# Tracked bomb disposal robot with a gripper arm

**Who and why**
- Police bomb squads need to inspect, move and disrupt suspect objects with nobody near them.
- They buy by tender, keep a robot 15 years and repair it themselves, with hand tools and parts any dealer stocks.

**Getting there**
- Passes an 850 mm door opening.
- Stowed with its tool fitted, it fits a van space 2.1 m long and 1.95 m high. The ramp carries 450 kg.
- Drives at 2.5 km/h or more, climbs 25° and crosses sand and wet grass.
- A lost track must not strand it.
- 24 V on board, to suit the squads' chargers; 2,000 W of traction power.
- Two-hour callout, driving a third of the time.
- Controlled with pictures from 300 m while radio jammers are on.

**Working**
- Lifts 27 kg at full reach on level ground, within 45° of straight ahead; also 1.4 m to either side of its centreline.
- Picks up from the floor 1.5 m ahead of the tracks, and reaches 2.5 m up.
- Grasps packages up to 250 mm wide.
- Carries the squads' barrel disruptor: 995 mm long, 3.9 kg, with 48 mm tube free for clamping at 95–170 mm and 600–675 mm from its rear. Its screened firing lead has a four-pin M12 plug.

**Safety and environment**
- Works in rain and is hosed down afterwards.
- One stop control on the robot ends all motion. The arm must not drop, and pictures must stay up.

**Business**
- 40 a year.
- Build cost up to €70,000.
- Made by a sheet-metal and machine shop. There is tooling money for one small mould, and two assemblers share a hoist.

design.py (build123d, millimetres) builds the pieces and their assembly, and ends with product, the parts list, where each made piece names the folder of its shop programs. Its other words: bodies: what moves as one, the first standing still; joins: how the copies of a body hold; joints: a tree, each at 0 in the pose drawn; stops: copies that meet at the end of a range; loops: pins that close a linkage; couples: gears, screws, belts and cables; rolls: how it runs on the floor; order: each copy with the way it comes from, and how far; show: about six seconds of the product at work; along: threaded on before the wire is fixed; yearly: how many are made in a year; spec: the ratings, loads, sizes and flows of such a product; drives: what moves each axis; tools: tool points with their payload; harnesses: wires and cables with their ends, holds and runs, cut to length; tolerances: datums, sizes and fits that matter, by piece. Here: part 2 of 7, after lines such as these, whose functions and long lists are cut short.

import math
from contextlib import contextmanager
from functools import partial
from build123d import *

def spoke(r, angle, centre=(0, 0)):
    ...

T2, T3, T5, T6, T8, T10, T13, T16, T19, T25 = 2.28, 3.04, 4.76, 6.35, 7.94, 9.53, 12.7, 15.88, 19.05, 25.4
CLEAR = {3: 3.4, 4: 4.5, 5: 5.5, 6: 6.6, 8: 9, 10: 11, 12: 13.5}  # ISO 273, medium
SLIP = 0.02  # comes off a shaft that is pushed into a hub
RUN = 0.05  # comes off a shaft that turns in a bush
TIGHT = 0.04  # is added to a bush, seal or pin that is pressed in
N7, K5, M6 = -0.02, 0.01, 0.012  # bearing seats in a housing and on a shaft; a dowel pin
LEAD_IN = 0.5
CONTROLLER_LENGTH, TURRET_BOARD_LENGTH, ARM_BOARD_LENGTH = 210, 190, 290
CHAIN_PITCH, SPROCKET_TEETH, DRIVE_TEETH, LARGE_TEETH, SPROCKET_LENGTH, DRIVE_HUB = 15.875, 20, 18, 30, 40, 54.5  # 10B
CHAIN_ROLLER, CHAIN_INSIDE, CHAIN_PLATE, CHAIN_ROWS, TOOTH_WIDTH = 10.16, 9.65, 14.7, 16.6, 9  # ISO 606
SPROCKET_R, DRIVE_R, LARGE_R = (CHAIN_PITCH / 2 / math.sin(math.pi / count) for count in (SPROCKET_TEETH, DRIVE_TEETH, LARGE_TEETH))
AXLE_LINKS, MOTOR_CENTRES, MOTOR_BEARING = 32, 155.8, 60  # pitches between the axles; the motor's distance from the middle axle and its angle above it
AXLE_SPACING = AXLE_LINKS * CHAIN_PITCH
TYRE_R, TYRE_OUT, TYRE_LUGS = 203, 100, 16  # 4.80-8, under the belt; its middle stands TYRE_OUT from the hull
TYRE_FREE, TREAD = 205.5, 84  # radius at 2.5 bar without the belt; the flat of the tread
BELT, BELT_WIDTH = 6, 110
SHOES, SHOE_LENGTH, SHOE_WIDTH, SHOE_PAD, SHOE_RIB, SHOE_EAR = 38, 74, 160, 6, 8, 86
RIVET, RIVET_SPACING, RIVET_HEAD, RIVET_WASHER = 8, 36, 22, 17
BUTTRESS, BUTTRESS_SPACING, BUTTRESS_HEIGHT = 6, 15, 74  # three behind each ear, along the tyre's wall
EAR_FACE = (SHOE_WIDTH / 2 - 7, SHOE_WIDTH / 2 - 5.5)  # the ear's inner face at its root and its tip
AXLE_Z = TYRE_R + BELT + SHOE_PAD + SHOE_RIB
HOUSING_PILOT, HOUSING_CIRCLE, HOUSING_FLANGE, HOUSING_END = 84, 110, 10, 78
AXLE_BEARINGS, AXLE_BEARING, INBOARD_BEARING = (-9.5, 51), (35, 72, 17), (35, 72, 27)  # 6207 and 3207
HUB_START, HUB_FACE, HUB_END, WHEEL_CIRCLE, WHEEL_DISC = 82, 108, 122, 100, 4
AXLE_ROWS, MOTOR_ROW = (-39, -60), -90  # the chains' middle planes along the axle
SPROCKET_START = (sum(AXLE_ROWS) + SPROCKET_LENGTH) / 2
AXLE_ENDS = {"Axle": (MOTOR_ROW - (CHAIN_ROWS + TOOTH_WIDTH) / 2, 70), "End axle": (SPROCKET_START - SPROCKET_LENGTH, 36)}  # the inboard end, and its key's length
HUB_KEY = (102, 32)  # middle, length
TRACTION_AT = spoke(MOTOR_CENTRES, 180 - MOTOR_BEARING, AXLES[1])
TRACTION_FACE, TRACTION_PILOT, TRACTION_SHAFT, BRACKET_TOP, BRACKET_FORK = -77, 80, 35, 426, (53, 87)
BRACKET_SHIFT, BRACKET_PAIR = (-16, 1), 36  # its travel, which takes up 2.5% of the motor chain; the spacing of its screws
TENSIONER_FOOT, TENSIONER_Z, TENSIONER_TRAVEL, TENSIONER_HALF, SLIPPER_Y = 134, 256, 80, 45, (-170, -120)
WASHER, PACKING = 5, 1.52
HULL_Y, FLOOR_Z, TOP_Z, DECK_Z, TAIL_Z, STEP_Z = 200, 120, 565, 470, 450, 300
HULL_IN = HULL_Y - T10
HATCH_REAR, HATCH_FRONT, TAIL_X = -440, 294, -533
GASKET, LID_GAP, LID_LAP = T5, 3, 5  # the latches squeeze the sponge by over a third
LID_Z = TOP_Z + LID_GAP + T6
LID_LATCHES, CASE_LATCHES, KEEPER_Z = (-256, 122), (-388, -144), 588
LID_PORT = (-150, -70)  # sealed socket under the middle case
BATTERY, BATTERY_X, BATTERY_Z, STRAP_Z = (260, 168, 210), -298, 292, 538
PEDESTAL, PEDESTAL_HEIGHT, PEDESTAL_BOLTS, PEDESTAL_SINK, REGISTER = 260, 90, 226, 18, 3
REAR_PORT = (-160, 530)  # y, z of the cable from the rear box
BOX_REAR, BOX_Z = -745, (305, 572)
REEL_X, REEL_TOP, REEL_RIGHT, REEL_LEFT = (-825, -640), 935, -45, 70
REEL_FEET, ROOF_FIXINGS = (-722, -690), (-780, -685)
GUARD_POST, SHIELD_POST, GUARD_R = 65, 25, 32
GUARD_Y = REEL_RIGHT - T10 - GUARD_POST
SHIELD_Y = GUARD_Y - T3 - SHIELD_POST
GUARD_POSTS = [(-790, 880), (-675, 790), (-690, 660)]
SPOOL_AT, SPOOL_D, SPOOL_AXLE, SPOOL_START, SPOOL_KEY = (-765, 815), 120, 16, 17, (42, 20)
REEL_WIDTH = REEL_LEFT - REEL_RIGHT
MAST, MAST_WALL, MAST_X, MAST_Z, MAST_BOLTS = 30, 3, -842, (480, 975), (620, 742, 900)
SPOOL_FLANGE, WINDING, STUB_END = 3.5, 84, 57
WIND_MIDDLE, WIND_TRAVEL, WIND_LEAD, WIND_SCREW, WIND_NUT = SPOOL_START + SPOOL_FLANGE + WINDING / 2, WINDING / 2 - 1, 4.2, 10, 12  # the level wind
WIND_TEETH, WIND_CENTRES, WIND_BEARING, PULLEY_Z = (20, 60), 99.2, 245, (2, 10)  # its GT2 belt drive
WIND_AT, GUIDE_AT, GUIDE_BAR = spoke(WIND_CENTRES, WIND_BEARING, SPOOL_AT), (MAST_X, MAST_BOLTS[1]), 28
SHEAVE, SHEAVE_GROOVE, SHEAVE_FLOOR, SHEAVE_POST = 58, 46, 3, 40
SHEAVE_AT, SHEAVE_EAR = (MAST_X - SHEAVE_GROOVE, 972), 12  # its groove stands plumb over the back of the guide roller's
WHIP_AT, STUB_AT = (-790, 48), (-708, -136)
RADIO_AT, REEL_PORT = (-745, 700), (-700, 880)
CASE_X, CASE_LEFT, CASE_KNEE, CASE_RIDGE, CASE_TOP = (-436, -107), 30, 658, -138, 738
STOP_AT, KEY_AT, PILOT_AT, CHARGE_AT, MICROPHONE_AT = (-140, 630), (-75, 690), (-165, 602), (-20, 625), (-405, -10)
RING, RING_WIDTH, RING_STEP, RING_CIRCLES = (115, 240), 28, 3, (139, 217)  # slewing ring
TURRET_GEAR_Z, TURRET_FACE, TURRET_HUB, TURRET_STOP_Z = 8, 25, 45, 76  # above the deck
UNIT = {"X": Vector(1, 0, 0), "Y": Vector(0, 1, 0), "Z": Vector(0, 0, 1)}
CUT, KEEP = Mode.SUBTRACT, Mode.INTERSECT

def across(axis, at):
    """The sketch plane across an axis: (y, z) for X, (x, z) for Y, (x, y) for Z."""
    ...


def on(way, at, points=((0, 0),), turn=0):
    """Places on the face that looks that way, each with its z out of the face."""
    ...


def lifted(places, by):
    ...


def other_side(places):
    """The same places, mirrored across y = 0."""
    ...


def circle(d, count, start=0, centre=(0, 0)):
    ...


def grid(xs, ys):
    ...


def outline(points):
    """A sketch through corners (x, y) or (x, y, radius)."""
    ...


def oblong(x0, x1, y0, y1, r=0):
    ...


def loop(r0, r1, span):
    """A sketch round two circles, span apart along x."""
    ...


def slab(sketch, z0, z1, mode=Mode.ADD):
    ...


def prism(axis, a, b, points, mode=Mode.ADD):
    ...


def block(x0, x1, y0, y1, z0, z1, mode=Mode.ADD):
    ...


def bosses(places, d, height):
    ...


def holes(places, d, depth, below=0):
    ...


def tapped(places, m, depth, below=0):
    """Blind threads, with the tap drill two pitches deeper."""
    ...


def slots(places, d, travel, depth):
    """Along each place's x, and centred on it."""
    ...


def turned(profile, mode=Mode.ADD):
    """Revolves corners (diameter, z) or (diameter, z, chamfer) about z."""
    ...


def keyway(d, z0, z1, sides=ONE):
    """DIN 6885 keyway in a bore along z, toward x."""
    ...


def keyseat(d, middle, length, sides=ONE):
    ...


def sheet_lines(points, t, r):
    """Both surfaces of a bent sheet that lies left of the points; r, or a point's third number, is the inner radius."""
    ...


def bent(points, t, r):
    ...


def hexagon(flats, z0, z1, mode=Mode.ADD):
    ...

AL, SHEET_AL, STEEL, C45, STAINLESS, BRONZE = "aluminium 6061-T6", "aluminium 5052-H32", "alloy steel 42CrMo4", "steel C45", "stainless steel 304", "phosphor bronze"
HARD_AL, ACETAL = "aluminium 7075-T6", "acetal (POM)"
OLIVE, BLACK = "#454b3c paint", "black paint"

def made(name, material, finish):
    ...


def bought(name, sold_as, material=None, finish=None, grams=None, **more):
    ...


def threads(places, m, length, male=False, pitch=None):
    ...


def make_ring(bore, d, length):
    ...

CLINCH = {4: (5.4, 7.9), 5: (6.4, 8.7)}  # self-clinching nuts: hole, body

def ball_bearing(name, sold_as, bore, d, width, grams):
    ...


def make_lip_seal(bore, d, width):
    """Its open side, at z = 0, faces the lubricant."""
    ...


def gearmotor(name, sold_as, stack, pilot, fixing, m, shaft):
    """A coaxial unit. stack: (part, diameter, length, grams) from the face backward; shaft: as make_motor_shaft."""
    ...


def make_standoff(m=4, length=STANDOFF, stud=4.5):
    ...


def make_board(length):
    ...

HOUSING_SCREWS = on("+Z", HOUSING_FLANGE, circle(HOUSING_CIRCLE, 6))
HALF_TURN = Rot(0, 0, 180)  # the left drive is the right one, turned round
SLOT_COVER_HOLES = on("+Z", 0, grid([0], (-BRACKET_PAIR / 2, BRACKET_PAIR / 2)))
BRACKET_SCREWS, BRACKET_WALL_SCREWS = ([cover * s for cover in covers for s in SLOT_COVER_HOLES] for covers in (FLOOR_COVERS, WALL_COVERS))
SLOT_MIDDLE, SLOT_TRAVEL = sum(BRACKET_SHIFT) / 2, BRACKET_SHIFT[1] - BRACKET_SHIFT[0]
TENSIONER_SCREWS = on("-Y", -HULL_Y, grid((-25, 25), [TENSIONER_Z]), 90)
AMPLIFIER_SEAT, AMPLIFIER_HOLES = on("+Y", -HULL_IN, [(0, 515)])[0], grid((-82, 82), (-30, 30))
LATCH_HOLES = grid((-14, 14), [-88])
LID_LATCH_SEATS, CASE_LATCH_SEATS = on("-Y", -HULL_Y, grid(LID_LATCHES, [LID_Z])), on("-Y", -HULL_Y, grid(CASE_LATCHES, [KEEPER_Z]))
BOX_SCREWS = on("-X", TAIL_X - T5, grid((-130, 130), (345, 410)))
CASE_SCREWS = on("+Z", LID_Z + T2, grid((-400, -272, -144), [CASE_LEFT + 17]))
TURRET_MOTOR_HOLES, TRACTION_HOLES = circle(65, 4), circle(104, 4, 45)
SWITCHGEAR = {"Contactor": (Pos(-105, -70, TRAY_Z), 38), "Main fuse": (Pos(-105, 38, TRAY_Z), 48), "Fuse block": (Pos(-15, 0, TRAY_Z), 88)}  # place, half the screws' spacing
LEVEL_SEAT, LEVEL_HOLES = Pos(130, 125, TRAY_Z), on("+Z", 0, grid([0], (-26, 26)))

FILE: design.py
@made("Hull lid", SHEET_AL, OLIVE)
def make_hull_lid():
    edge = HULL_Y + LID_LAP
    with BuildPart() as p:
        prism("Z", LID_Z - T6, LID_Z, oblong(HATCH_REAR, HATCH_FRONT, -edge - 4, edge + 4, 5))
        for x, side in grid(LID_LATCHES, (-1, 1)):  # the latches' hooks locate the lid
            block(x - 14.6, x + 14.6, side * edge, side * (edge + 4), TOP_Z, LID_Z, CUT)
        for x in CASE_LATCHES:
            block(x - 16, x + 16, -edge - 4, -edge, TOP_Z, LID_Z, CUT)
        holes(on("+Z", LID_Z, [LID_PORT]), 20, T6)
        holes(CASE_SCREWS, 5, T6, T2)
    return p.part


@bought("Latch", "butterfly draw latch, link lock no. 3", STAINLESS, "stainless steel", 85)
def make_latch():
    with BuildPart() as p:
        prism("Z", 0, 2, oblong(-22, 22, -98, -28, 4))
        bosses(on("+X", -22, [(-70, 4)]), 7, 44)  # knuckle
        block(-18, 18, -60, -28, 2, 9)
        prism("X", -14, 14, [(-28, LID_LAP + 0.3), (0, LID_LAP + 0.3), (0, 2), (2, 2), (2, LID_LAP + 2.3, 2), (-28, LID_LAP + 2.3)])  # hook
        bosses(on("+Z", 9, [(0, -38)]), 22, 4)
        prism("Z", 9, 11, [(-12, -36), (-34, -42, 6), (-34, -58, 6), (34, -58, 6), (34, -42, 6), (12, -36)])  # wing, folded down
        holes(on("+Z", 11, grid((-26, 26), [-50])), 7, 2)
        holes(on("+Z", 2, LATCH_HOLES), CLEAR[4], 2)
    return p.part


KEEPER_HOLES = on("+Z", 1.5, grid((-14, 14), [20]))


@bought("Latch keeper", "keeper plate for link lock no. 3", STAINLESS, "stainless steel", 22)
def make_latch_keeper():
    with BuildPart() as p:
        prism("Z", 0, 1.5, oblong(-24, 24, -6, 30, 3))
        block(-18, 18, -6, 0, 1.5, LID_LAP)
        holes(KEEPER_HOLES, CLEAR[4], 1.5)
    return p.part


@bought("Tow eye", "towing eye bolt M16 x 35, eye 48", "steel", "zinc steel", 430, threads=threads(on("+Z", 0), 16, 35, True))
def make_tow_eye():
    with BuildPart() as p:
        turned([(0, -35), (16, -35, 1), (16, 0), (38, 0), (38, 6), (24, 14), (0, 14)])
        with Locations(Pos(0, 0, 44) * Rot(0, 90, 0)):
            Torus(32, 8, rotation=(0, 0, 180))
    return p.part


def make_nut(m, flats, height):
    with BuildPart() as p:
        hexagon(flats, 0, height)
        holes(on("+Z", height), m, height)
    return p.part


bought("Hull washer", "extra large washer ISO 7094 11 x 34 x 3", STAINLESS, "stainless steel", 19)(partial(make_ring, 11, 34, 3))  # bedded on sealant
bought("Tow washer", "large washer ISO 7093 17 x 50 x 3", "steel", "zinc steel", 41)(partial(make_ring, 17, 50, 3))
bought("Thin nut M10", "ISO4035 M10")(partial(make_nut, 10, 16, 5))
bought("Nut M16", "ISO4032 M16")(partial(make_nut, 16, 24, 14.8))
bought("Nut M8", "ISO4032 M8")(partial(make_nut, 8, 13, 6.8))
bought("Nut M6", "ISO4032 M6")(partial(make_nut, 6, 10, 5.2))
bought("Thin nut M8", "ISO4035 M8")(partial(make_nut, 8, 13, 4))

# ---------------------------------------------------------------- axles, chains and traction motors

DRIVE_SEAT = HULL_Y + AXLE_ENDS["Axle"][0] + TRACTION_FACE
ball_bearing("Axle bearing", "ball bearing 6207-2RS", *AXLE_BEARING, 290)
ball_bearing("Inboard bearing", "double-row angular contact ball bearing 3207-2RS", *INBOARD_BEARING, 440)  # 16 kN at the two-minute torque, of a static 30
bought("Axle seal", "double-lip shaft seal 42 x 72 x 8", "rubber NBR", "black rubber", 30)(partial(make_lip_seal, 42, 72, 8))
gearmotor("Traction", "planetary gear motor 24 V 1000 W, 54 A, 48 to 1, 64 rpm, 135 N m, 270 N m for two minutes, with spring brake, hand release and encoder",
          [("gearbox", 124, 88, 4600), ("motor", 120, 112, 5200), ("brake", 112, 42, 1300), ("encoder", 60, 20, 100)], TRACTION_PILOT, on("+Z", 0, TRACTION_HOLES), 8,
          (TRACTION_SHAFT, 42, DRIVE_SEAT, DRIVE_SEAT + DRIVE_HUB - 0.5, 10))
WHEEL_BOLTS = on("+Z", HUB_FACE + WHEEL_DISC, circle(WHEEL_CIRCLE, 4, -12))


@made("Axle housing", AL, OLIVE)
def make_axle_housing():
    (inner, outer), seat, width = AXLE_BEARINGS, AXLE_BEARING[1] + N7, INBOARD_BEARING[2]
    with BuildPart() as p:
        turned([(seat, inner, LEAD_IN), (HOUSING_PILOT, inner, 1), (HOUSING_PILOT, 0), (128, 0, LEAD_IN), (128, HOUSING_FLANGE, 1), (86, HOUSING_FLANGE), (86, HOUSING_END, 1),
                (seat, HOUSING_END, 1), (seat, outer), (64, outer), (64, inner + width), (seat, inner + width)])
        holes(HOUSING_SCREWS, CLEAR[6], HOUSING_FLANGE)
    return p.part


def sprocket_key(axle):
    length = AXLE_ENDS[axle][1]
    return SPROCKET_START - 1 - length / 2, length


def stub_axle(name):
    """It keeps the bearings' diameter to its inboard end, so that no step lies where the chains bend it."""
    (inner, outer), (bore, _, width), end, d = AXLE_BEARINGS, AXLE_BEARING, AXLE_ENDS[name][0] + 0.5, 30 - SLIP
    turned([(0, end), (bore - SLIP, end, 1), (bore - SLIP, inner - 3), (bore + K5, inner - 2), (bore + K5, outer + width), (42, outer + width), (42, HUB_START, 1), (d, HUB_START), (d, HUB_END - 0.5, 1), (0, HUB_END - 0.5)])
    tapped(on("-Z", end) + on("+Z", HUB_END - 0.5), 10, 20)
    keyseat(bore, *sprocket_key(name))
    keyseat(30, *HUB_KEY)


@made("Axle", STEEL, "steel")
def make_axle():
    with BuildPart() as p:
        stub_axle("Axle")
    return p.part


@made("End axle", STEEL, "steel")
def make_end_axle():
    with BuildPart() as p:
        stub_axle("End axle")
    return p.part


def sleeve(bore, d, length):
    with BuildPart() as p:
        turned([(bore, 0, LEAD_IN), (d, 0, LEAD_IN), (d, length, LEAD_IN), (bore, length, LEAD_IN)])
    return p.part


@made("Bearing spacer", AL, "aluminium")
def make_bearing_spacer():
    return sleeve(35.3, 44, AXLE_BEARINGS[1] - AXLE_BEARINGS[0] - INBOARD_BEARING[2])


@made("Distance ring", AL, "aluminium")
def make_distance_ring():
    return sleeve(35.3, 46, AXLE_BEARINGS[0] - SPROCKET_START)


@made("End washer", STAINLESS, "stainless steel")
def make_end_washer():
    return sleeve(10.5, 44, WASHER)


@made("Wheel hub", HARD_AL, OLIVE)
def make_wheel_hub():
    with BuildPart() as p:
        turned([(30, HUB_START, 1), (58, HUB_START, 1), (58, HUB_FACE - 18), (128, HUB_FACE - 18, 1), (128, HUB_FACE, 1), (58, HUB_FACE), (58, HUB_END, 1), (30, HUB_END, LEAD_IN)])
        keyway(30, HUB_START, HUB_END)
        holes(WHEEL_BOLTS, 12, 18, WHEEL_DISC)
    return p.part


@made("Motor bracket", "mild steel S235", "zinc steel")
def make_motor_bracket():  # it spans from the belly to the side wall, and both take the chain's pull in their own plane
    (x, z), (gap, half), foot, back, top, wall = TRACTION_AT, BRACKET_FORK, FLOOR_Z + T10, TRACTION_FACE - T10, BRACKET_TOP - T10, T10 - HULL_IN
    with BuildPart() as p:
        prism("X", x - 60, x + 60, bent([(wall, z), (wall, top), (back, top), (back, foot), (0, foot)], T10, 15))
        prism("Y", -HULL_IN, wall, oblong(x - half, x + half, BRACKET_TOP - 98, top - 19, 6))
        prism("Y", -HULL_IN, wall, oblong(x - gap, x + gap, z - 3 * gap, z + gap, gap), CUT)  # the sprocket goes on through this fork
        prism("Z", z, BRACKET_TOP, oblong(x - 34, x + 34, -HULL_Y - 10, wall + 24, 6), CUT)
        holes(on("-Y", back, [TRACTION_AT]), TRACTION_PILOT, T10)
        holes([Pos(x, 0, z) * s for s in on("-Y", back, TRACTION_HOLES)], CLEAR[8], T10)
        holes(BRACKET_SCREWS + BRACKET_WALL_SCREWS, 10, T10, T10)
    return p.part


@made("Slot cover", STAINLESS, "stainless steel")
def make_slot_cover():  # bedded on sealant, it shuts a pair of the hull's slots wherever the bracket stands
    with BuildPart() as p:
        prism("Z", 0, T3, oblong(-SLOT_TRAVEL - 10, SLOT_TRAVEL + 10, -BRACKET_PAIR / 2 - 12, BRACKET_PAIR / 2 + 12, 6))
        holes(SLOT_COVER_HOLES, CLEAR[10], T3, -T3)
    return p.part


SLIPPER_SCREWS = on("+Z", TENSIONER_FOOT + T8 + 5, grid((-20, 20), [-HULL_Y - AXLE_ROWS[1]]))


@made("Tensioner slide", "mild steel S235", "zinc steel")
def make_tensioner_slide():  # drawn at the foot of its travel; at the top it has taken up 28 mm of chain
    with BuildPart() as p:
        prism("X", -TENSIONER_HALF, TENSIONER_HALF, bent([(-HULL_IN, TENSIONER_Z + 16), (-HULL_IN, TENSIONER_FOOT), (SLIPPER_Y[1], TENSIONER_FOOT)], T8, 12))
        slots([s * Pos(-TENSIONER_TRAVEL / 2, 0, -T10) for s in TENSIONER_SCREWS], CLEAR[10], TENSIONER_TRAVEL, T8)
        holes(SLIPPER_SCREWS, 5, T8, 5)
    return p.part


@made("Tensioner nut bar", "mild steel S235", "zinc steel")
def make_tensioner_nut_bar():
    with BuildPart() as p:
        prism("Y", T8 - HULL_IN, T8 + T10 - HULL_IN, oblong(-42, 42, TENSIONER_Z - 12, TENSIONER_Z + 12, 3))
        holes(TENSIONER_SCREWS, 10, T10, T10 + T8)
    return p.part


@made("Chain tensioner", ACETAL, "white plastic")
def make_chain_tensioner():
    foot, top = TENSIONER_FOOT + T8, AXLE_Z - SPROCKET_R - CHAIN_PLATE / 2 - RUN
    with BuildPart() as p:
        prism("Y", *SLIPPER_Y, [(-TENSIONER_HALF, foot), (TENSIONER_HALF, foot), (TENSIONER_HALF, top - 8, 2), (26, top, 50), (-26, top, 50), (-TENSIONER_HALF, top - 8, 2)])
        holes(SLIPPER_SCREWS, CLEAR[5], 5)
        holes(SLIPPER_SCREWS, 10, 20, -20)
    return p.part


def make_sprocket(rows, hub, z0, z1):
    """rows: the middle plane, pitch radius and number of teeth of each."""
    with BuildPart() as p:
        for middle, r, count in rows:
            z, tip, root = middle - TOOTH_WIDTH / 2, 2 * r + CHAIN_PITCH / 2, (r - 1.02 * CHAIN_ROLLER, 0)
            turned([(0, z), (tip, z, 1.5), (tip, z + TOOTH_WIDTH, 1.5), (0, z + TOOTH_WIDTH)])
            gap = across("Z", z) * outline([(*root, 0.51 * CHAIN_ROLLER), spoke(2 * CHAIN_ROLLER, -30, root), spoke(2 * CHAIN_ROLLER, 30, root)])
            extrude([gap.rotate(Axis.Z, 360 * k / count) for k in range(count)], amount=TOOTH_WIDTH, dir=UNIT["Z"], mode=CUT)
        bosses(on("+Z", z0), hub, z1 - z0)
        holes(on("-Z", z0), TRACTION_SHAFT, z1 - z0)
        keyway(TRACTION_SHAFT, z0, z1)
        if r == LARGE_R:
            holes(on("-Z", z0, circle(95, 6)), 30, CHAIN_ROWS + TOOTH_WIDTH)
    return p.part


DUPLEX = (-CHAIN_ROWS / 2, CHAIN_ROWS / 2)
SPROCKETS = {  # the end sprocket goes on either way round, for the inner or the outer chain
    "Sprocket": ("sprocket 10B-1, 20 teeth", 770, [((AXLE_ROWS[0] - AXLE_ROWS[1]) / 2, SPROCKET_R, SPROCKET_TEETH)], 54, -SPROCKET_LENGTH / 2, SPROCKET_LENGTH / 2),
    "Middle sprocket": ("sprocket with two rows 10B-1 of 20 teeth and a duplex row 10B-2 of 30", 2970,
                        [*((z, SPROCKET_R, SPROCKET_TEETH) for z in AXLE_ROWS), *((MOTOR_ROW + z, LARGE_R, LARGE_TEETH) for z in DUPLEX)], 54, AXLE_ENDS["Axle"][0], SPROCKET_START),
    "Drive sprocket": ("duplex sprocket 10B-2, 18 teeth", 1070, [(TOOTH_WIDTH / 2 + z, DRIVE_R, DRIVE_TEETH) for z in (0, CHAIN_ROWS)], 54, 0, DRIVE_HUB),
}
for sprocket, (kind, weight, *sizes) in SPROCKETS.items():
    bought(sprocket, f"{kind}, hardened, finished to order: hub 54, bore 35, keyway 10", C45, "steel", weight)(partial(make_sprocket, *sizes))


def make_chain(r, count, small, small_count, span, rows):
    """A closed chain round two sprockets, each with its pitch radius and teeth, span apart along x. Its side plates are drawn as bands"""
    wrap, edge, plate = math.degrees(math.acos((r - small) / span)), CHAIN_PLATE / 2, CHAIN_INSIDE / 2 + 3.4
    near = [spoke(r, 180 - 360 * k / count) for k in range(round((180 - wrap) * count / 360) + 1)]
    far = [spoke(small, 360 * k / small_count, (span, 0)) for k in range(round(wrap * small_count / 360) + 1)]
    links = round(math.dist(near[-1], far[-1]) / CHAIN_PITCH)
    pins = near + far + [tuple(a + (b - a) * k / links for a, b in zip(near[-1], far[-1])) for k in range(1, links)]
    with BuildPart() as p:
        slab(loop(r + edge, small + edge, span) - loop(r - edge, small - edge, span), rows[0] - plate, rows[-1] + plate)
        for z in rows:
            slab(loop(2 * r, 2 * r, span), z - CHAIN_INSIDE / 2, z + CHAIN_INSIDE / 2, CUT)
        bosses(on("+Z", rows[0] - CHAIN_INSIDE / 2, pins + [(x, -y) for x, y in pins if y > 1]), CHAIN_ROLLER, rows[-1] - rows[0] + CHAIN_INSIDE)
    return p.part


bought("Axle chain", "roller chain 10B-1, simplex, with oil-soaked sintered bushes, 84 pitches", "steel", "grey steel", 1270)(partial(make_chain, *(SPROCKET_R, SPROCKET_TEETH) * 2, AXLE_SPACING, [0]))
bought("Motor chain", "roller chain 10B-2, duplex, with oil-soaked sintered bushes, 44 pitches", "steel", "grey steel", 1290)(partial(make_chain, LARGE_R, LARGE_TEETH, DRIVE_R, DRIVE_TEETH, MOTOR_CENTRES, DUPLEX))

# ---------------------------------------------------------------- wheels and tracks

WHEEL = "pneumatic wheel 4.80-8, lug tread, steel rim 4 x 100, 300 kg"


@bought("Rim", WHEEL, "steel", OLIVE, 1700)
def make_rim():
    half = [(236, 52), (236, 49), (222, 46), (203, 46), (203, 28), (180, 24)]
    inside = [(174, 27), (197, 31), (197, 49), (220, 49), (230, 52)]
    with BuildPart() as p:
        side = lambda rows, way: [(d, TYRE_OUT + way * z) for d, z in rows]
        turned([*side(half, 1), *side(half, -1)[::-1], *side(inside, -1)[::-1], (174, HUB_FACE - 8), (150, HUB_FACE - 8), (134, HUB_FACE), (58.5, HUB_FACE),
                (58.5, HUB_FACE + WHEEL_DISC), (138, HUB_FACE + WHEEL_DISC), (154, HUB_FACE - 4), (174, HUB_FACE - 4), *side(inside, 1)])
        holes(WHEEL_BOLTS, 13, WHEEL_DISC)
    return p.part


@bought("Tyre", WHEEL, "rubber NR", "black rubber", 3300)
def make_tyre():  # drawn free: the belt is 16 mm shorter than the way round the tyres, whose air keeps it taut
    wall = [(101.5, 46), (111, 46), (118, 49), (150, 68, 90), (198, 57, 6), (TYRE_FREE, TREAD / 2, 20)]
    air = [(101.5, 36), (150, 58, 40), (182, 44, 14)]
    with BuildPart() as p:
        side = lambda rows, way: [(r, TYRE_OUT + way * z, *more) for r, z, *more in rows]
        revolve(Plane.XZ * outline([*side(wall, 1), *side(wall, -1)[::-1], *side(air, -1), *side(air, 1)[::-1]]), Axis.Z)
        for way in (1, -1):
            groove = Plane.YZ.offset(TYRE_R - 15) * outline([(y, TYRE_OUT + way * z) for y, z in ((-40, 5), (0, 5), (30, 70), (-22, 70))])
            groove = Solid.extrude(groove, (30, 0, 0))
            add([groove.rotate(Axis.Z, 360 * (k + way / 4) / TYRE_LUGS) for k in range(TYRE_LUGS)], mode=CUT)
    return p.part


def shoe_places():
    """Evenly round the belt's back, z toward the wheels."""
    r, run = TYRE_R + BELT, 2 * AXLE_SPACING
    half = []
    for k in range(SHOES // 2):
        s = (k + 0.27) * (run + math.pi * r) / (SHOES // 2)
        half.append(Pos(min(s, run) - AXLE_SPACING, 0, 0) * Rot(0, -math.degrees(max(s - run, 0) / r), 0) * Pos(0, 0, -r))
    return half + [Rot(0, 180, 0) * place for place in half]


RIVETS = on("-Z", -SHOE_PAD, grid([0], (-RIVET_SPACING, 0, RIVET_SPACING)))


@bought("Track belt", "endless corded rubber belt 110 x 6 x 3307, three fabric plies, punched", "rubber NR", "black rubber", 2500)
def make_track_belt():
    with BuildPart() as p:
        with BuildSketch(Plane.XZ):
            SlotCenterToCenter(2 * AXLE_SPACING, 2 * (TYRE_R + BELT))
            SlotCenterToCenter(2 * AXLE_SPACING, 2 * TYRE_R, mode=CUT)
        extrude(amount=BELT_WIDTH / 2, both=True)
        holes([shoe * rivet for shoe in shoe_places() for rivet in RIVETS], RIVET + 0.2, SHOE_PAD + BELT + 1)
    return p.part


@made("Track shoe", "TPU", "#34363a plastic")
def make_track_shoe():
    x, y, tread = SHOE_LENGTH / 2, SHOE_WIDTH / 2, -SHOE_PAD - SHOE_RIB
    ribs = [(x, 0), (x - 1.5, tread, 1.5), (x - 6.5, tread, 1.5), (x - 7.5, -SHOE_PAD, 1), (16, -SHOE_PAD, 1), (15, tread, 1.5), (10, tread, 1.5), (9, -SHOE_PAD, 1)]
    ear = [(23, 0), (29, 45, 80), (22, 74, 30), (12, SHOE_EAR, 6)]
    both = lambda half: [*half, *((-a, *rest) for a, *rest in half[::-1])]
    with BuildPart() as p:
        prism("Y", -y, y, both(ear))
        prism("X", -x, x, both([(EAR_FACE[0], 0), (EAR_FACE[1], SHOE_EAR)]), CUT)
        prism("Y", -y, y, both(ribs))
        for at in (-BUTTRESS_SPACING, 0, BUTTRESS_SPACING):
            prism("Y", -y, y, [(at + a, z) for a, z in both([(BUTTRESS / 2, 0), (BUTTRESS / 2 - 1, BUTTRESS_HEIGHT)])])
        prism("X", -x, x, both([(BELT_WIDTH / 2 + 0.75, 0), (EAR_FACE[0], BUTTRESS_HEIGHT)]), CUT)
        prism("X", -x, x, both([(y - 0.5, tread), (y, 0), (y - 1.5, SHOE_EAR)]), KEEP)
        holes(RIVETS, RIVET + 0.2, SHOE_PAD)
    return p.part


@bought("Track rivet", "belt rivet 8 x 20 with a flat 22 mm head and its 17 mm washer", "steel", "blackened steel", 13)
def make_track_rivet():  # the head lies on the belt, and the end is closed over the washer; both are drawn as one, as set
    grip = SHOE_PAD + BELT
    with BuildPart() as p:
        turned([(0, 5), (RIVET, 5), (1.5 * RIVET, 1.6), (RIVET_WASHER, 1.6), (RIVET_WASHER, 0), (RIVET, 0), (RIVET, -grip), (RIVET_HEAD, -grip), (RIVET_HEAD - 3, -grip - 1.5), (0, -grip - 1.5)])
    return p.part


# ---------------------------------------------------------------- supply and control

BATTERY_SEATS = [Pos(BATTERY_X, 0, BATTERY_Z) * turn * Pos(0, BATTERY[1] / 2 + 0.2, 0) for turn in (Location(), HALF_TURN)]
BATTERY_POSTS = on("+Z", BATTERY[2] + 3, grid((-100, 100), [0]))
STUDS = {"Contactor": on("+Z", 62, grid([0], (-15, 15))), "Main fuse": on("+Z", 24, grid([0], (-25, 25))), "Fuse block": on("+Z", 30, grid([-18], (-60, 60)))}


@bought("Battery", "sealed lead-acid battery 12 V 75 Ah, M6 terminals, two handles", "PP", "dark grey plastic", 23500, threads=threads(BATTERY_POSTS, 6, 14))
def make_battery():
    x, y, z = BATTERY
    with BuildPart() as p:
        prism("Z", 0, z, oblong(-x / 2, x / 2, -y / 2, y / 2, 6))
        block(-20.2, 20.2, -y / 2, y / 2, z - 4, z, CUT)
        for side in (-1, 1):
            prism("X", side * 45, side * 63, oblong(-58, 58, z - 10, z + 34, 10))
            prism("X", side * 45, side * 63, oblong(-50, 50, z, z + 27, 4), CUT)
        bosses(lifted(BATTERY_POSTS, -3), 18, 3)
        holes(BATTERY_POSTS, 6, 14)
    return p.part


@bought("Battery pad", "self-adhesive pad of soft EPDM sponge 200 x 100 x 24, bevelled", "foam", "black rubber", 45)
def make_battery_pad():
    with BuildPart() as p:
        prism("X", -100, 100, [(-50, 0), (50, 0), (50, 14), (25, 24), (-25, 24), (-50, 14)])  # drawn free; the battery squeezes it by 1.7
    return p.part


def switchgear(name, half_width):
    y = SWITCHGEAR[name][1]
    prism("Z", 0, 5, oblong(-half_width, half_width, -y - 8, y + 8, 6))
    holes(on("+Z", 5, grid([0], (-y, y))), CLEAR[5], 5)
    bosses(STUDS[name], 6, 12)


@bought("Contactor", "sealed contactor 24 V coil, 250 A", "PA6", "black plastic", 430)
def make_contactor():
    with BuildPart() as p:
        bosses(on("+Z", 0), 58, 62)
        switchgear("Contactor", 14)
    return p.part


@bought("Main fuse", "slow bolt-down fuse 200 A 32 V in holder, with a tap fused at 10 A", "PA6", "#8a2018 plastic", 110)
def make_main_fuse():
    with BuildPart() as p:
        block(-16, 16, -38, 38, 0, 24)
        switchgear("Main fuse", 16)
    return p.part


@bought("Fuse block", "fused distribution block 24 V 250 A, screw outlets 2 x 100 A, XT60 outlets 2 x 30 A and 15 A", "PA6", "black plastic", 420)
def make_fuse_block():
    with BuildPart() as p:
        block(-32, 32, -78, 78, 0, 30)
        switchgear("Fuse block", 32)
    return p.part


@bought("Traction amplifier", "servo amplifier for brushed motors 24 V, 80 A, 160 A peak, RS-485, with screw terminals and brake output", AL, "black anodised aluminium", 780)
def make_traction_amplifier():
    with BuildPart() as p:
        prism("Z", 0, 5, oblong(-90, 90, -42, 42, 4))
        prism("Z", 5, 28, oblong(-72, 72, -42, 42, 3))
        holes(on("+Z", 5, AMPLIFIER_HOLES), CLEAR[5], 5)
    return p.part


# Tipping guard: from the joints' encoders, the shoulder's current and this sensor the controller knows where the weight bears. It refuses
# any move of turret, arm or tracks that takes that point more than 215 mm off the middle; the tyres stand at 300.
@bought("Inclinometer", "sealed two-axis inclinometer, 60 degrees each way, 5 V 0.2 W, RS-485", AL, "black anodised aluminium", 70)
def make_inclinometer():
    with BuildPart() as p:
        prism("Z", 0, 4, oblong(-18, 18, -32, 32, 4))
        prism("Z", 4, 24, oblong(-18, 18, -20, 20, 2))
        holes(LEVEL_HOLES, CLEAR[4], 4, -4)
    return p.part


@made("Controller board", "FR4", "green")
def make_controller_board():
    return make_board(CONTROLLER_LENGTH)


# ---------------------------------------------------------------- rear box and fibre reel

BOX_IN = HULL_Y - T8
BOX_WRAP = [(BOX_REAR + T3, BOX_Z[0]), (TAIL_X, BOX_Z[0]), (TAIL_X, BOX_Z[1]), (BOX_REAR + T3, BOX_Z[1])]
BOX_COVER_SCREWS = on("-X", BOX_REAR, grid([T8 / 2 - HULL_Y], (325, 400, 477, 552)))
HINGES = [Pos(BOX_REAR, y, BOX_Z[0]) for y in (-110, 110)]
HINGE_SCREWS = on("-Z", -1.5, grid([14], (-18, 18))) + on("-X", -1.5, grid((-18, 18), [8]))
REEL_MIDDLES = (REEL_RIGHT - T10 / 2, REEL_LEFT + T10 / 2)
REEL_FOOT_SCREWS = on("-Z", BOX_Z[1] - T5, grid(REEL_FEET, REEL_MIDDLES))
ROOF_SCREWS = on("+Z", REEL_TOP + T5, grid(ROOF_FIXINGS, REEL_MIDDLES))
RADIO_SEAT, RADIO_HOLES = on("-Y", REEL_RIGHT - T10, [RADIO_AT])[0], on("+Z", 4, [(-25, -62), (25, 62)])
RADIO_PORT = (-715, -85)  # x, y of the cable way up from the rear box
SHEAVE_SEAT, FIBRE_EYE = on("-Y", REEL_LEFT, [SHEAVE_AT])[0], on("-X", SHEAVE_AT[0] - SHEAVE_EAR, [(REEL_LEFT + T10 / 2, 908)])
MAST_SCREWS = on("+Y", REEL_LEFT + T10 + MAST_WALL, grid([MAST_X], MAST_BOLTS))
GUARD_Z = (BOX_Z[1] + 4, REEL_TOP - 4)
REEL_SEAT, REEL_MOTOR_HOLES = on("+Y", REEL_RIGHT, [SPOOL_AT], 180)[0], on("+Z", 0, circle(34, 4, 45))
ROTARY_Z = REEL_WIDTH + T10
ROTARY_SCREWS, SPOOL_SET_SCREW = on("+Z", ROTARY_Z + 3, circle(32, 3)), on("+X", 10, [(0, (PULLEY_Z[1] + SPOOL_START) / 2)])
gearmotor("Reel", "planetary gear motor 12 V 12 W, 340 rpm, with slip clutch set to 0.25 N m", [("gearbox", 42, 24, 150), ("motor", 40, 36, 170)], SPOOL_AXLE + 2, REEL_MOTOR_HOLES, 4, (8, 10, T10 + 1, T10 + 27, 0))
WIND_REACH = math.dist(WIND_AT, GUIDE_AT)
WIND_SEAT = Plane((WIND_AT[0], REEL_RIGHT, WIND_AT[1]), (GUIDE_AT[0] - WIND_AT[0], 0, GUIDE_AT[1] - WIND_AT[1]), UNIT["Y"]).location  # x toward the guide bar
FORK_HOLES = grid([-6], (-8, 8))


@made("Rear box shell", SHEET_AL, OLIVE)
def make_rear_box_shell():
    with BuildPart() as p:
        prism("Y", -BOX_IN, BOX_IN, bent(BOX_WRAP, T5, 7))
        holes(BOX_SCREWS, CLEAR[8], T5)
        holes(REEL_FOOT_SCREWS, CLEAR[5], T5)
        holes(on("+X", TAIL_X, [REAR_PORT]), 20.5, T5)
        holes(on("+Z", BOX_Z[1], [RADIO_PORT]), 25, T5)
        holes([hinge * s for hinge in HINGES for s in HINGE_SCREWS[:2]], 3, T5, 1.5)
    return p.part


@made("Rear box end", SHEET_AL, OLIVE)
def make_rear_box_end():
    with BuildPart() as p:
        prism("Y", -HULL_Y, -BOX_IN, sheet_lines(BOX_WRAP, T5, 7)[0])
        tapped(BOX_COVER_SCREWS, 4, 10, T3)
    return p.part


@made("Rear box cover", SHEET_AL, OLIVE)
def make_rear_box_cover():
    with BuildPart() as p:
        prism("X", BOX_REAR, BOX_REAR + T3, oblong(-HULL_Y - 2, HULL_Y + 2, BOX_Z[0], BOX_Z[1] - 2, 4))
        holes(BOX_COVER_SCREWS + other_side(BOX_COVER_SCREWS), CLEAR[4], T3)
        holes([hinge * s for hinge in HINGES for s in HINGE_SCREWS[2:]], 3, T3, 1.5)
    return p.part


# The mast stands in the way of a full swing, so the cover hangs on lift-off hinges: unscrewed, it slides 25 mm to the right and comes away.
LIFT_OFF, HINGE_AXIS = "take-apart butt hinge 56 x 32 x 1.5 with a fixed pin", [(-3.4, -3.4)]


@bought("Cover hinge", LIFT_OFF, STAINLESS, "stainless steel", 16)
def make_cover_hinge():
    with BuildPart() as p:
        block(1.2, 20, -28, 28, -1.5, 0)
        block(-2, 2, 0, 28, -1.5, 0)
        bosses(on("+Y", 0, HINGE_AXIS), 6.4, 28)
        bosses(on("-Y", 0, HINGE_AXIS), 3.3, 22)
        holes(HINGE_SCREWS[:2], CLEAR[3], 1.5)
    return p.part


@bought("Hinge leaf", LIFT_OFF, STAINLESS, "stainless steel", 10)
def make_hinge_leaf():
    with BuildPart() as p:
        block(-1.5, 0, -28, 28, 1.2, 13)
        block(-1.5, 0, -28, 0, -2, 2)
        bosses(on("-Y", 0, HINGE_AXIS), 6.4, 28)
        holes(on("+Y", 0, HINGE_AXIS), 3.4, 28)
        holes(HINGE_SCREWS[2:], CLEAR[3], 1.5)
    return p.part


def reel_cheek(y, rear_edge):
    prism("Y", y, y + T10, [(REEL_X[0], BOX_Z[1], GUARD_R), (REEL_X[1], BOX_Z[1], GUARD_R), (REEL_X[1], REEL_TOP, GUARD_R), *rear_edge])
    tapped(REEL_FOOT_SCREWS, 5, 15, T5)
    tapped(ROOF_SCREWS, 5, 14, T5)
    holes(on("-Y", y, [SPOOL_AT]), SPOOL_AXLE + 2, T10)
    holes(on("-Y", y, [WIND_AT]), 10, T10)
    holes(on("-Y", y, [REEL_PORT]), 20, T10)  # aerial and fibre leads


@made("Right reel cheek", AL, OLIVE)
def make_right_reel_cheek():
    with BuildPart() as p:
        reel_cheek(REEL_RIGHT - T10, [(REEL_X[0], REEL_TOP, GUARD_R)])
        holes(on("+Y", REEL_RIGHT, GUARD_POSTS), 6, T10)
        holes([RADIO_SEAT * s for s in RADIO_HOLES], 4, T10, 4)
        holes([REEL_SEAT * s for s in REEL_MOTOR_HOLES], CLEAR[4], T10)
    return p.part


@made("Left reel cheek", AL, OLIVE)
def make_left_reel_cheek():
    with BuildPart() as p:
        rear, (x, z), ear = MAST_X - MAST / 2, SHEAVE_AT, SHEAVE_EAR
        reel_cheek(REEL_LEFT, [(rear, REEL_TOP, 6), (x + 9, z + ear, 10), (x - ear, z + ear, 10), (x - ear, 890, 20), (rear, 790, 20), (rear, MAST_BOLTS[0] - 16, 6)])
        holes([SHEAVE_SEAT], 6, T10)
        tapped(FIBRE_EYE, 4, 10)
        holes(MAST_SCREWS[::2], 8, T10, MAST_WALL)
        holes(MAST_SCREWS[1:2], CLEAR[8], T10, MAST_WALL)
        holes([REEL_SEAT * s for s in ROTARY_SCREWS], 4, T10, 3)
    return p.part


@made("Radio guard rim", SHEET_AL, OLIVE)
def make_radio_guard_rim():
    (x0, x1), (z0, z1) = REEL_X, GUARD_Z
    with BuildPart() as p:  # its open ends leave the cable's way
        prism("Y", GUARD_Y, REEL_RIGHT - T10, bent([(RADIO_PORT[0] + 12, z0), (x1, z0), (x1, z1), (x0, z1), (x0, z0), (RADIO_PORT[0] - 12, z0)], T2, GUARD_R - T2))
    return p.part

@made("Radio guard face", SHEET_AL, OLIVE)
def make_radio_guard_face():
    with BuildPart() as p:
        prism("Y", GUARD_Y - T3, GUARD_Y, oblong(*REEL_X, *GUARD_Z, GUARD_R))
        holes(on("+Y", GUARD_Y, GUARD_POSTS), CLEAR[6], T3)
        prism("Y", GUARD_Y - T3, GUARD_Y, oblong(STUB_AT[0] - 10, STUB_AT[0] + 10, 820, 890, 10), CUT)  # aerial lead
    return p.part


@made("Reel shield", SHEET_AL, OLIVE)
def make_reel_shield():
    with BuildPart() as p:
        prism("Y", SHIELD_Y - T3, SHIELD_Y, [(-820, REEL_TOP - 1, 3), (-820, 757, 10), (-715, 632, 10), (-552, 632, 5), (-552, 822, 5), (-649, 822), (-649, REEL_TOP - 1, 3)])
        prism("Y", SHIELD_Y - T3, SHIELD_Y, bent([(-649, 840), (-649, 790), (-622, 790)], 8, 16), CUT)  # a lead hooks into this slot
        holes(on("+Y", SHIELD_Y, [(-622, 795)]), 16, T3)
        prism("Y", SHIELD_Y - T3, SHIELD_Y, bent([(-724, 915), (-724, 877), (-684, 877), (-684, 915)], 5, 13), CUT)  # tongue
        holes(on("+Y", SHIELD_Y, GUARD_POSTS), CLEAR[6], T3)
    return p.part


@made("Reel roof", SHEET_AL, OLIVE)
def make_reel_roof():
    with BuildPart() as p:
        prism("Z", REEL_TOP, REEL_TOP + T5, oblong(REEL_X[0], REEL_X[1] + 5, SHIELD_Y - 6, REEL_LEFT + 13, 6))
        holes(ROOF_SCREWS, CLEAR[5], T5)
        holes(on("+Z", REEL_TOP + T5, [WHIP_AT, STUB_AT]), 10, T5)
    return p.part


@made("Guide mast", AL, OLIVE)
def make_guide_mast():
    y = REEL_LEFT + T10
    with BuildPart() as p:
        for inset, mode in ((0, Mode.ADD), (MAST_WALL, CUT)):
            prism("Z", *MAST_Z, oblong(MAST_X - MAST / 2 + inset, MAST_X + MAST / 2 - inset, y + inset, y + MAST - inset, 4 - inset), mode)
        holes(MAST_SCREWS, CLEAR[8], MAST_WALL)
        holes(MAST_SCREWS, 15, MAST_WALL, MAST_WALL - MAST)  # the heads pass the outer wall and bear on the inner one
    return p.part


@bought("Fibre eye", "wire eye bolt M4 x 8, eye 18", STAINLESS, "blackened steel", 10, threads=threads(on("+Z", 0), 4, 8, True))
def make_fibre_eye():  # the fibre's end is tied to it for transport
    with BuildPart() as p:
        turned([(0, -8), (4, -8, LEAD_IN), (4, 0), (8, 0), (8, 2), (5, 5), (0, 5)])
        with Locations(Pos(0, 0, 15) * Rot(0, 90, 0)):
            Torus(11, 2, rotation=(0, 0, 180))
    return p.part


# The fibre runs off the spool's back, under the guide roller and up over the sheave. A self-reversing screw moves the roller to and fro, 1.4 mm for each turn of the spool.
LEVEL_WIND = "self-reversing lead screw 10 x 4.2 for level winders, 82 traverse, with pawl nut"
bought("Wind bush", "polymer plain bush 8 x 10 x 8", ACETAL, "black plastic", 1)(partial(make_ring, 8, 10 + TIGHT, 8))


@made("Fibre guide bar", STAINLESS, "stainless steel")
def make_fibre_guide_bar():
    knob = REEL_WIDTH - WIND_MIDDLE + WIND_TRAVEL + WIND_NUT / 2 + T3 + 0.1
    with BuildPart() as p:
        turned([(0, 0), (GUIDE_BAR, 0, LEAD_IN), (GUIDE_BAR, knob), (33, knob), (33, knob + 10, 3), (0, knob + 10)])
        tapped(on("-Z", 0), 8, 20)
    return p.part


@bought("Wind screw", LEVEL_WIND, STAINLESS, "stainless steel", 70)
def make_wind_screw():  # its crossed grooves aren't drawn
    journal, end = 8 - RUN, REEL_WIDTH - 0.2
    with BuildPart() as p:
        turned([(0, -8), (journal, -8, LEAD_IN), (journal, PULLEY_Z[1]), (WIND_SCREW, PULLEY_Z[1]), (WIND_SCREW, end), (journal, end), (journal, REEL_WIDTH + 8, LEAD_IN), (0, REEL_WIDTH + 8)])
        block(3, 5, -4, 4, -8, PULLEY_Z[1], CUT)
    return p.part


@bought("Wind nut", LEVEL_WIND, "brass", "brass", 40, threads=threads(on("+Z", WIND_NUT / 2, FORK_HOLES), 3, WIND_NUT))
def make_wind_nut():
    with BuildPart() as p:
        prism("Z", -WIND_NUT / 2, WIND_NUT / 2, oblong(-13, 8, -12, 12, 3))
        holes(on("+Z", WIND_NUT / 2), WIND_SCREW + RUN, WIND_NUT)
        holes(on("+Z", WIND_NUT / 2, FORK_HOLES), 3, WIND_NUT)
    return p.part


@made("Wind fork", ACETAL, "black plastic")
def make_wind_fork():  # one on each side of the roller; the bar keeps them and the nut from turning
    with BuildPart() as p:
        slab(loop(15, 19, WIND_REACH), 0, T3)
        holes(on("+Z", T3), WIND_SCREW + 1, T3)
        holes(on("+Z", T3, [(WIND_REACH, 0)]), GUIDE_BAR + 0.6, T3)
        holes(on("+Z", T3, FORK_HOLES), CLEAR[3], T3)
    return p.part


def make_pulley(count, start):
    """GT2, with a D bore, and a collar down to start. Its fine teeth aren't drawn"""
    d, (z0, z1) = 2 * count / math.pi - 0.5, PULLEY_Z
    with BuildPart() as p:
        turned([(0, z0), (d + 4, z0), (d + 4, z0 + 0.7), (d, z0 + 0.7), (d, z1 - 0.7), (d + 4, z1 - 0.7), (d + 4, z1), (0, z1)])
        bosses(on("+Z", start), 11, z1 - start)
        slab(Face(Wire.make_circle(4)) - outline(oblong(3, 5, -4, 4)), start, z1, CUT)
    return p.part


for pulley, count, start in zip(("Spool pulley", "Wind pulley"), WIND_TEETH, (PULLEY_Z[0], 0.2)):
    bought(pulley, f"flanged pulley GT2, {count} teeth, for a 6 mm belt, without hub, D bore 8", AL, "aluminium")(partial(make_pulley, count, start))


@bought("Wind belt", "endless toothed belt 280-2GT-6, 140 teeth", "rubber CR", "black rubber", 3)
def make_wind_belt():
    (small, large), z = (count / math.pi - 0.25 for count in WIND_TEETH), sum(PULLEY_Z) / 2
    with BuildPart() as p:
        slab(loop(small + 0.8, large + 0.8, WIND_CENTRES) - loop(small, large, WIND_CENTRES), z - 3, z + 3)
    return p.part


def grooved_wheel(bore, width, mouth):
    """A V groove in the middle of that width, of which 0.2 a side is play."""
    half = [(SHEAVE_GROOVE, SHEAVE_FLOOR / 2), (SHEAVE, mouth / 2), (SHEAVE, width / 2 - 0.2, LEAD_IN), (bore, width / 2 - 0.2)]
    with BuildPart() as p:
        turned([(d, width / 2 + side * z, *chamfer) for side in (1, -1) for d, z, *chamfer in half[::side]])
    return p.part


SHEAVE_SIZES, ROLLER_SIZES = (8.1, 20, 15), (GUIDE_BAR + 0.2, WIND_NUT, 9)  # bore, width, mouth of the groove


@made("Fibre sheave", ACETAL, "black plastic")
def make_fibre_sheave():
    return grooved_wheel(*SHEAVE_SIZES)


@made("Guide roller", ACETAL, "black plastic")
def make_guide_roller():
    return grooved_wheel(*ROLLER_SIZES)


@bought("Shoulder screw", "shoulder screw ISO 7379 8 x 20, M6", STAINLESS, "stainless steel", 16, threads=threads(on("+Z", 0), 6, 11, True))
def make_shoulder_screw():
    with BuildPart() as p:
        turned([(0, -11), (6, -11, 0.6), (6, 0), (8, 0), (8, 20), (13, 20), (13, 25.5, 0.6), (0, 25.5)])
        hexagon(4, 22, 25.5, CUT)
    return p.part


@made("Spool axle", STAINLESS, "stainless steel")
def make_spool_axle():  # a stub, from which the spool pulls off
    d, start = SPOOL_AXLE - RUN, PULLEY_Z[1]
    with BuildPart() as p:
        turned([(0, start), (22, start, LEAD_IN), (22, SPOOL_START, LEAD_IN), (d, SPOOL_START), (d, STUB_END, LEAD_IN), (0, STUB_END)])
        holes(on("-Z", start), 8, 19)
        holes(SPOOL_SET_SCREW, 4, 11, -1)
        keyseat(SPOOL_AXLE, *SPOOL_KEY)
    return p.part


SC_PLUG, SC_SEAT = (9, 7.4), ROTARY_Z - 24  # IEC 61754-4


@bought("Fibre spool", "keyed spool, wound and terminated to order: 365 m of 1.4 mm aramid-jacketed, bend-insensitive fibre G.657.B3 on a 50 mm core, SC socket in its hollow journal", "PA6", "#d9641e plastic", 950)
def make_fibre_spool():  # the fibre's inner end spirals through the hollow core to the socket on the axis
    d, near, far, hub = SPOOL_D, WIND_MIDDLE - WINDING / 2, WIND_MIDDLE + WINDING / 2, REEL_WIDTH - 4
    outside = [(d + 4, SPOOL_START), (d + 4, near), (d - 4, near), (d - 4, far), (d + 4, far), (d + 4, far + SPOOL_FLANGE), (22, far + SPOOL_FLANGE), (22, hub), (SPOOL_AXLE - 0.1, hub), (SPOOL_AXLE - 0.1, ROTARY_Z - 2, LEAD_IN)]
    inside = [(0, ROTARY_Z - 2), (0, SC_SEAT - 4), (44, SC_SEAT - 4), (44, STUB_END + 2), (SPOOL_AXLE, STUB_END + 2), (SPOOL_AXLE, SPOOL_START)]
    with BuildPart() as p:
        turned(outside + inside)
        keyway(SPOOL_AXLE, SPOOL_START, STUB_END + 2)
        block(*(side * (size + RUN) / 2 for size in SC_PLUG for side in (-1, 1)), SC_SEAT, ROTARY_Z, CUT)
        holes(on("+Z", SC_SEAT), 4, 4)
    return p.part


ROTARY_JOINT = "fibre optic rotary joint, one channel, sealed, with flange, a pigtail on the stator and a push-pull SC plug on the rotor"


@bought("Rotary joint stator", ROTARY_JOINT, STAINLESS, "stainless steel", 45)
def make_rotary_joint_stator():
    with BuildPart() as p:
        turned([(10, ROTARY_Z), (42, ROTARY_Z), (42, ROTARY_Z + 3), (18, ROTARY_Z + 3), (18, ROTARY_Z + 22, 2), (0, ROTARY_Z + 22), (0, ROTARY_Z + 14), (10, ROTARY_Z + 14)])
        holes(ROTARY_SCREWS, CLEAR[4], 3)
    return p.part


@bought("Rotary joint rotor", ROTARY_JOINT, STAINLESS, "stainless steel", 12)
def make_rotary_joint_rotor():  # the spool turns it by its plug, which pulls out as the stator is taken off
    with BuildPart() as p:
        bosses(on("+Z", ROTARY_Z - 1), 10 - RUN, 14.9)
        block(*(side * size / 2 for size in SC_PLUG for side in (-1, 1)), SC_SEAT, ROTARY_Z)
    return p.part


@bought("Radio", "data and video radio with fibre modem and differential video inputs, 12 V 10 W", AL, "black anodised aluminium", 420)
def make_radio():
    with BuildPart() as p:
        prism("Z", 0, 4, oblong(-38, 38, -70, 70, 4))
        prism("Z", 4, 44, oblong(-38, 38, -52, 52, 4))
        holes(RADIO_HOLES, CLEAR[4], 4)
    return p.part


def make_aerial(steps):
    with BuildPart() as p:
        turned([(0, -10), (10, -10, 0.6), (10, 0), *steps, (0, steps[-1][1])])
        hexagon(16, 0, 8)
    return p.part


AERIAL_STUD = threads(on("+Z", 0), 10, 10, True)
bought("Whip aerial", "whip aerial 300 mm, M10 base with SMA socket", "steel", BLACK, 70, threads=AERIAL_STUD)(partial(make_aerial, [(11, 0), (11, 70), (5, 90), (4, 300, 1)]))
bought("Stub aerial", "video aerial 170 mm, M10 base with SMA socket", "steel", "black rubber", 70, threads=AERIAL_STUD)(partial(make_aerial, [(12, 0), (12, 25), (16, 25), (14, 170, 3)]))
for post, length in (("Guard post", GUARD_POST), ("Shield post", SHIELD_POST), ("Sheave post", SHEAVE_POST)):
    bought(post, f"hexagon standoff M6 x {length}, male and female", STAINLESS, "stainless steel", threads=threads(on("+Z", 0), 6, 9, True) + threads(on("+Z", length), 6, 13.5))(partial(make_standoff, 6, length, 9))


@bought("Cable gland", "cable gland M20x1.5 with strain relief, for 6 mm", "brass", "nickel", 50, threads=threads(on("+Z", 0), 20, 10, True))
def make_cable_gland():
    with BuildPart() as p:
        turned([(6.4, -10), (20, -10, 0.6), (20, 0), (22, 0), (22, 16), (28, 16), (28, 34, 4), (6.4, 34)])
        hexagon(27, 0, 7)
    return p.part


bought("Gland nut", "lock nut M20x1.5", "brass", "nickel", 8, threads=threads(on("+Z", 4), 20, 4))(partial(make_nut, 20, 24, 4))

# ---------------------------------------------------------------- middle case

CASE_WRAP = [(CASE_LEFT + 27, LID_Z + T2), (CASE_LEFT, LID_Z + T2), (CASE_LEFT, CASE_TOP), (CASE_RIDGE, CASE_TOP), (-HULL_Y, CASE_KNEE), (-HULL_Y, LID_Z)]
CASE_SLOPE = Pos(sum(CASE_X) / 2 + 8, (CASE_RIDGE - HULL_Y) / 2, (CASE_TOP + CASE_KNEE) / 2) * Rot(math.degrees(math.atan2(CASE_TOP - CASE_KNEE, CASE_RIDGE + HULL_Y)), 0, 0)
LID_SOCKET = Pos(*LID_PORT, LID_Z)
WINDOW, WINDOW_X, WINDOW_Y = 3, (-100, 85), (10, 30)
PANEL_SCREWS = on("+Z", T2, grid((-128, 128), (-32, 32)))


@made("Case shell", SHEET_AL, OLIVE)
def make_case_shell():
    with BuildPart() as p:
        prism("X", *CASE_X, bent(CASE_WRAP, T2, 3))
        holes(CASE_SCREWS, CLEAR[5], T2)
        holes(on("+Z", CASE_TOP, [MICROPHONE_AT]), 8.4, T2)
        holes([seat * s for seat in CASE_LATCH_SEATS for s in KEEPER_HOLES], CLINCH[4][0], T2, 1.5)
        holes([CASE_SLOPE * s for s in PANEL_SCREWS], CLINCH[4][0], T2, T2)
        extrude(Plane(CASE_SLOPE) * outline(oblong(-115, 115, -26, 35, 8)), amount=T2, both=True, mode=CUT)  # hand hole
    return p.part


def case_end(x):
    inside = sheet_lines(CASE_WRAP, T2, 3)[1]
    prism("X", x, x + T3, [(inside[1][0], LID_Z), *inside[2:]])


@made("Case front", SHEET_AL, OLIVE)
def make_case_front():
    with BuildPart() as p:
        case_end(CASE_X[1] - T3)
    return p.part


@made("Case rear", SHEET_AL, OLIVE)
def make_case_rear():
    with BuildPart() as p:
        case_end(CASE_X[0])
        holes(on("-X", CASE_X[0], [STOP_AT, KEY_AT, PILOT_AT]), 16.2, T3)  # 16 mm panel holes
        holes(on("-X", CASE_X[0], [CHARGE_AT]), 20.3, T3)
    return p.part


@made("Case panel", SHEET_AL, "#3d5260 paint")
def make_case_panel():
    with BuildPart() as p:
        prism("Z", 0, T2, oblong(-138, 138, -42, 42, 5))
        prism("Z", 0, T2, oblong(*WINDOW_X, *WINDOW_Y, 3), CUT)
        holes(PANEL_SCREWS, CLEAR[4], T2)
    return p.part


@made("Case window", "acrylic", "#16232b plastic")
def make_case_window():  # smoked, and bonded behind the panel
    (x0, x1), (y0, y1), lap = WINDOW_X, WINDOW_Y, 4
    with BuildPart() as p:
        prism("Z", -WINDOW, 0, oblong(x0 - lap, x1 + lap, y0 - lap, y1 + lap, lap))
    return p.part


@bought("Microphone", "gooseneck microphone, hollow M8 stud", "steel", BLACK, 35, threads=threads(on("+Z", 0), 8, 8, True))
def make_microphone():
    with BuildPart() as p:
        with BuildLine(Plane.XZ) as neck:
            FilletPolyline((0, 0), (0, 60), (32, 60), radius=24)
        with BuildSketch():
            Circle(2)
        sweep(path=neck.wire())
        turned([(0, -8), (8, -8, 0.6), (8, 0), (16, 0), (16, 10, 2), (0, 10)])
        bosses(on("+X", 28, [(0, 60)]), 11, 14)
    return p.part


PANEL_THREAD = threads(on("+Z", 0), 16, 9.5, True, 1)
bought("Panel nut", "panel nut M16x1", "brass", "nickel", 4, threads=threads(on("+Z", 4), 16, 4, pitch=1))(partial(make_nut, 16, 19, 4))


@bought("Stop button", "emergency stop button 16 mm, 30 mm head, twist release, 1 NC", "PA6", "#c0281e plastic", 16, threads=PANEL_THREAD)
def make_stop_button():
    with BuildPart() as p:
        turned([(0, -34), (14.5, -34), (14.5, -9.5), (16, -9.5), (16, 0), (20, 0), (20, 5), (14, 5), (14, 13), (30, 13), (30, 27, 4), (0, 27)])
    return p.part


@bought("Key switch", "key switch 16 mm, off and on, 24 V 5 A", "brass", "black plastic", 35, threads=PANEL_THREAD)
def make_key_switch():
    with BuildPart() as p:
        turned([(0, -34), (14.5, -34), (14.5, -9.5), (16, -9.5), (16, 0), (24, 0), (24, 9, 2), (0, 9)])
        prism("X", -1.2, 1.2, oblong(-10, 10, 6, 32, 5))
    return p.part


@bought("Pilot lamp", "sealed LED pilot lamp 16 mm, 24 V", "PA6", "#2f9a4a plastic", 9, threads=PANEL_THREAD)
def make_pilot_lamp():
    with BuildPart() as p:
        turned([(0, -24), (14.5, -24), (14.5, -9.5), (16, -9.5), (16, 0), (19, 0), (19, 3), (15, 3), (15, 9, 3), (0, 9)])
    return p.part


# ---------------------------------------------------------------- pedestal and slewing drive

SLEWING_RING = "sealed crossed roller slewing ring 115 x 240 x 31, static 135 kN"
OUTER_RING_SCREWS = on("+Z", RING_WIDTH - 8.6, circle(RING_CIRCLES[1], 12, 15))
INNER_RING_HOLES = on("+Z", RING_WIDTH + RING_STEP, circle(RING_CIRCLES[0], 12))
GEAR_BOLTS = circle(RING_CIRCLES[0], 6, 30)
SPACER_LENGTH = PEDESTAL_HEIGHT + RING_STEP - TURRET_GEAR_Z - TURRET_FACE
TURRET_PEG = on("+X", 78, [(0, TURRET_STOP_Z - TURRET_GEAR_Z - TURRET_FACE)])
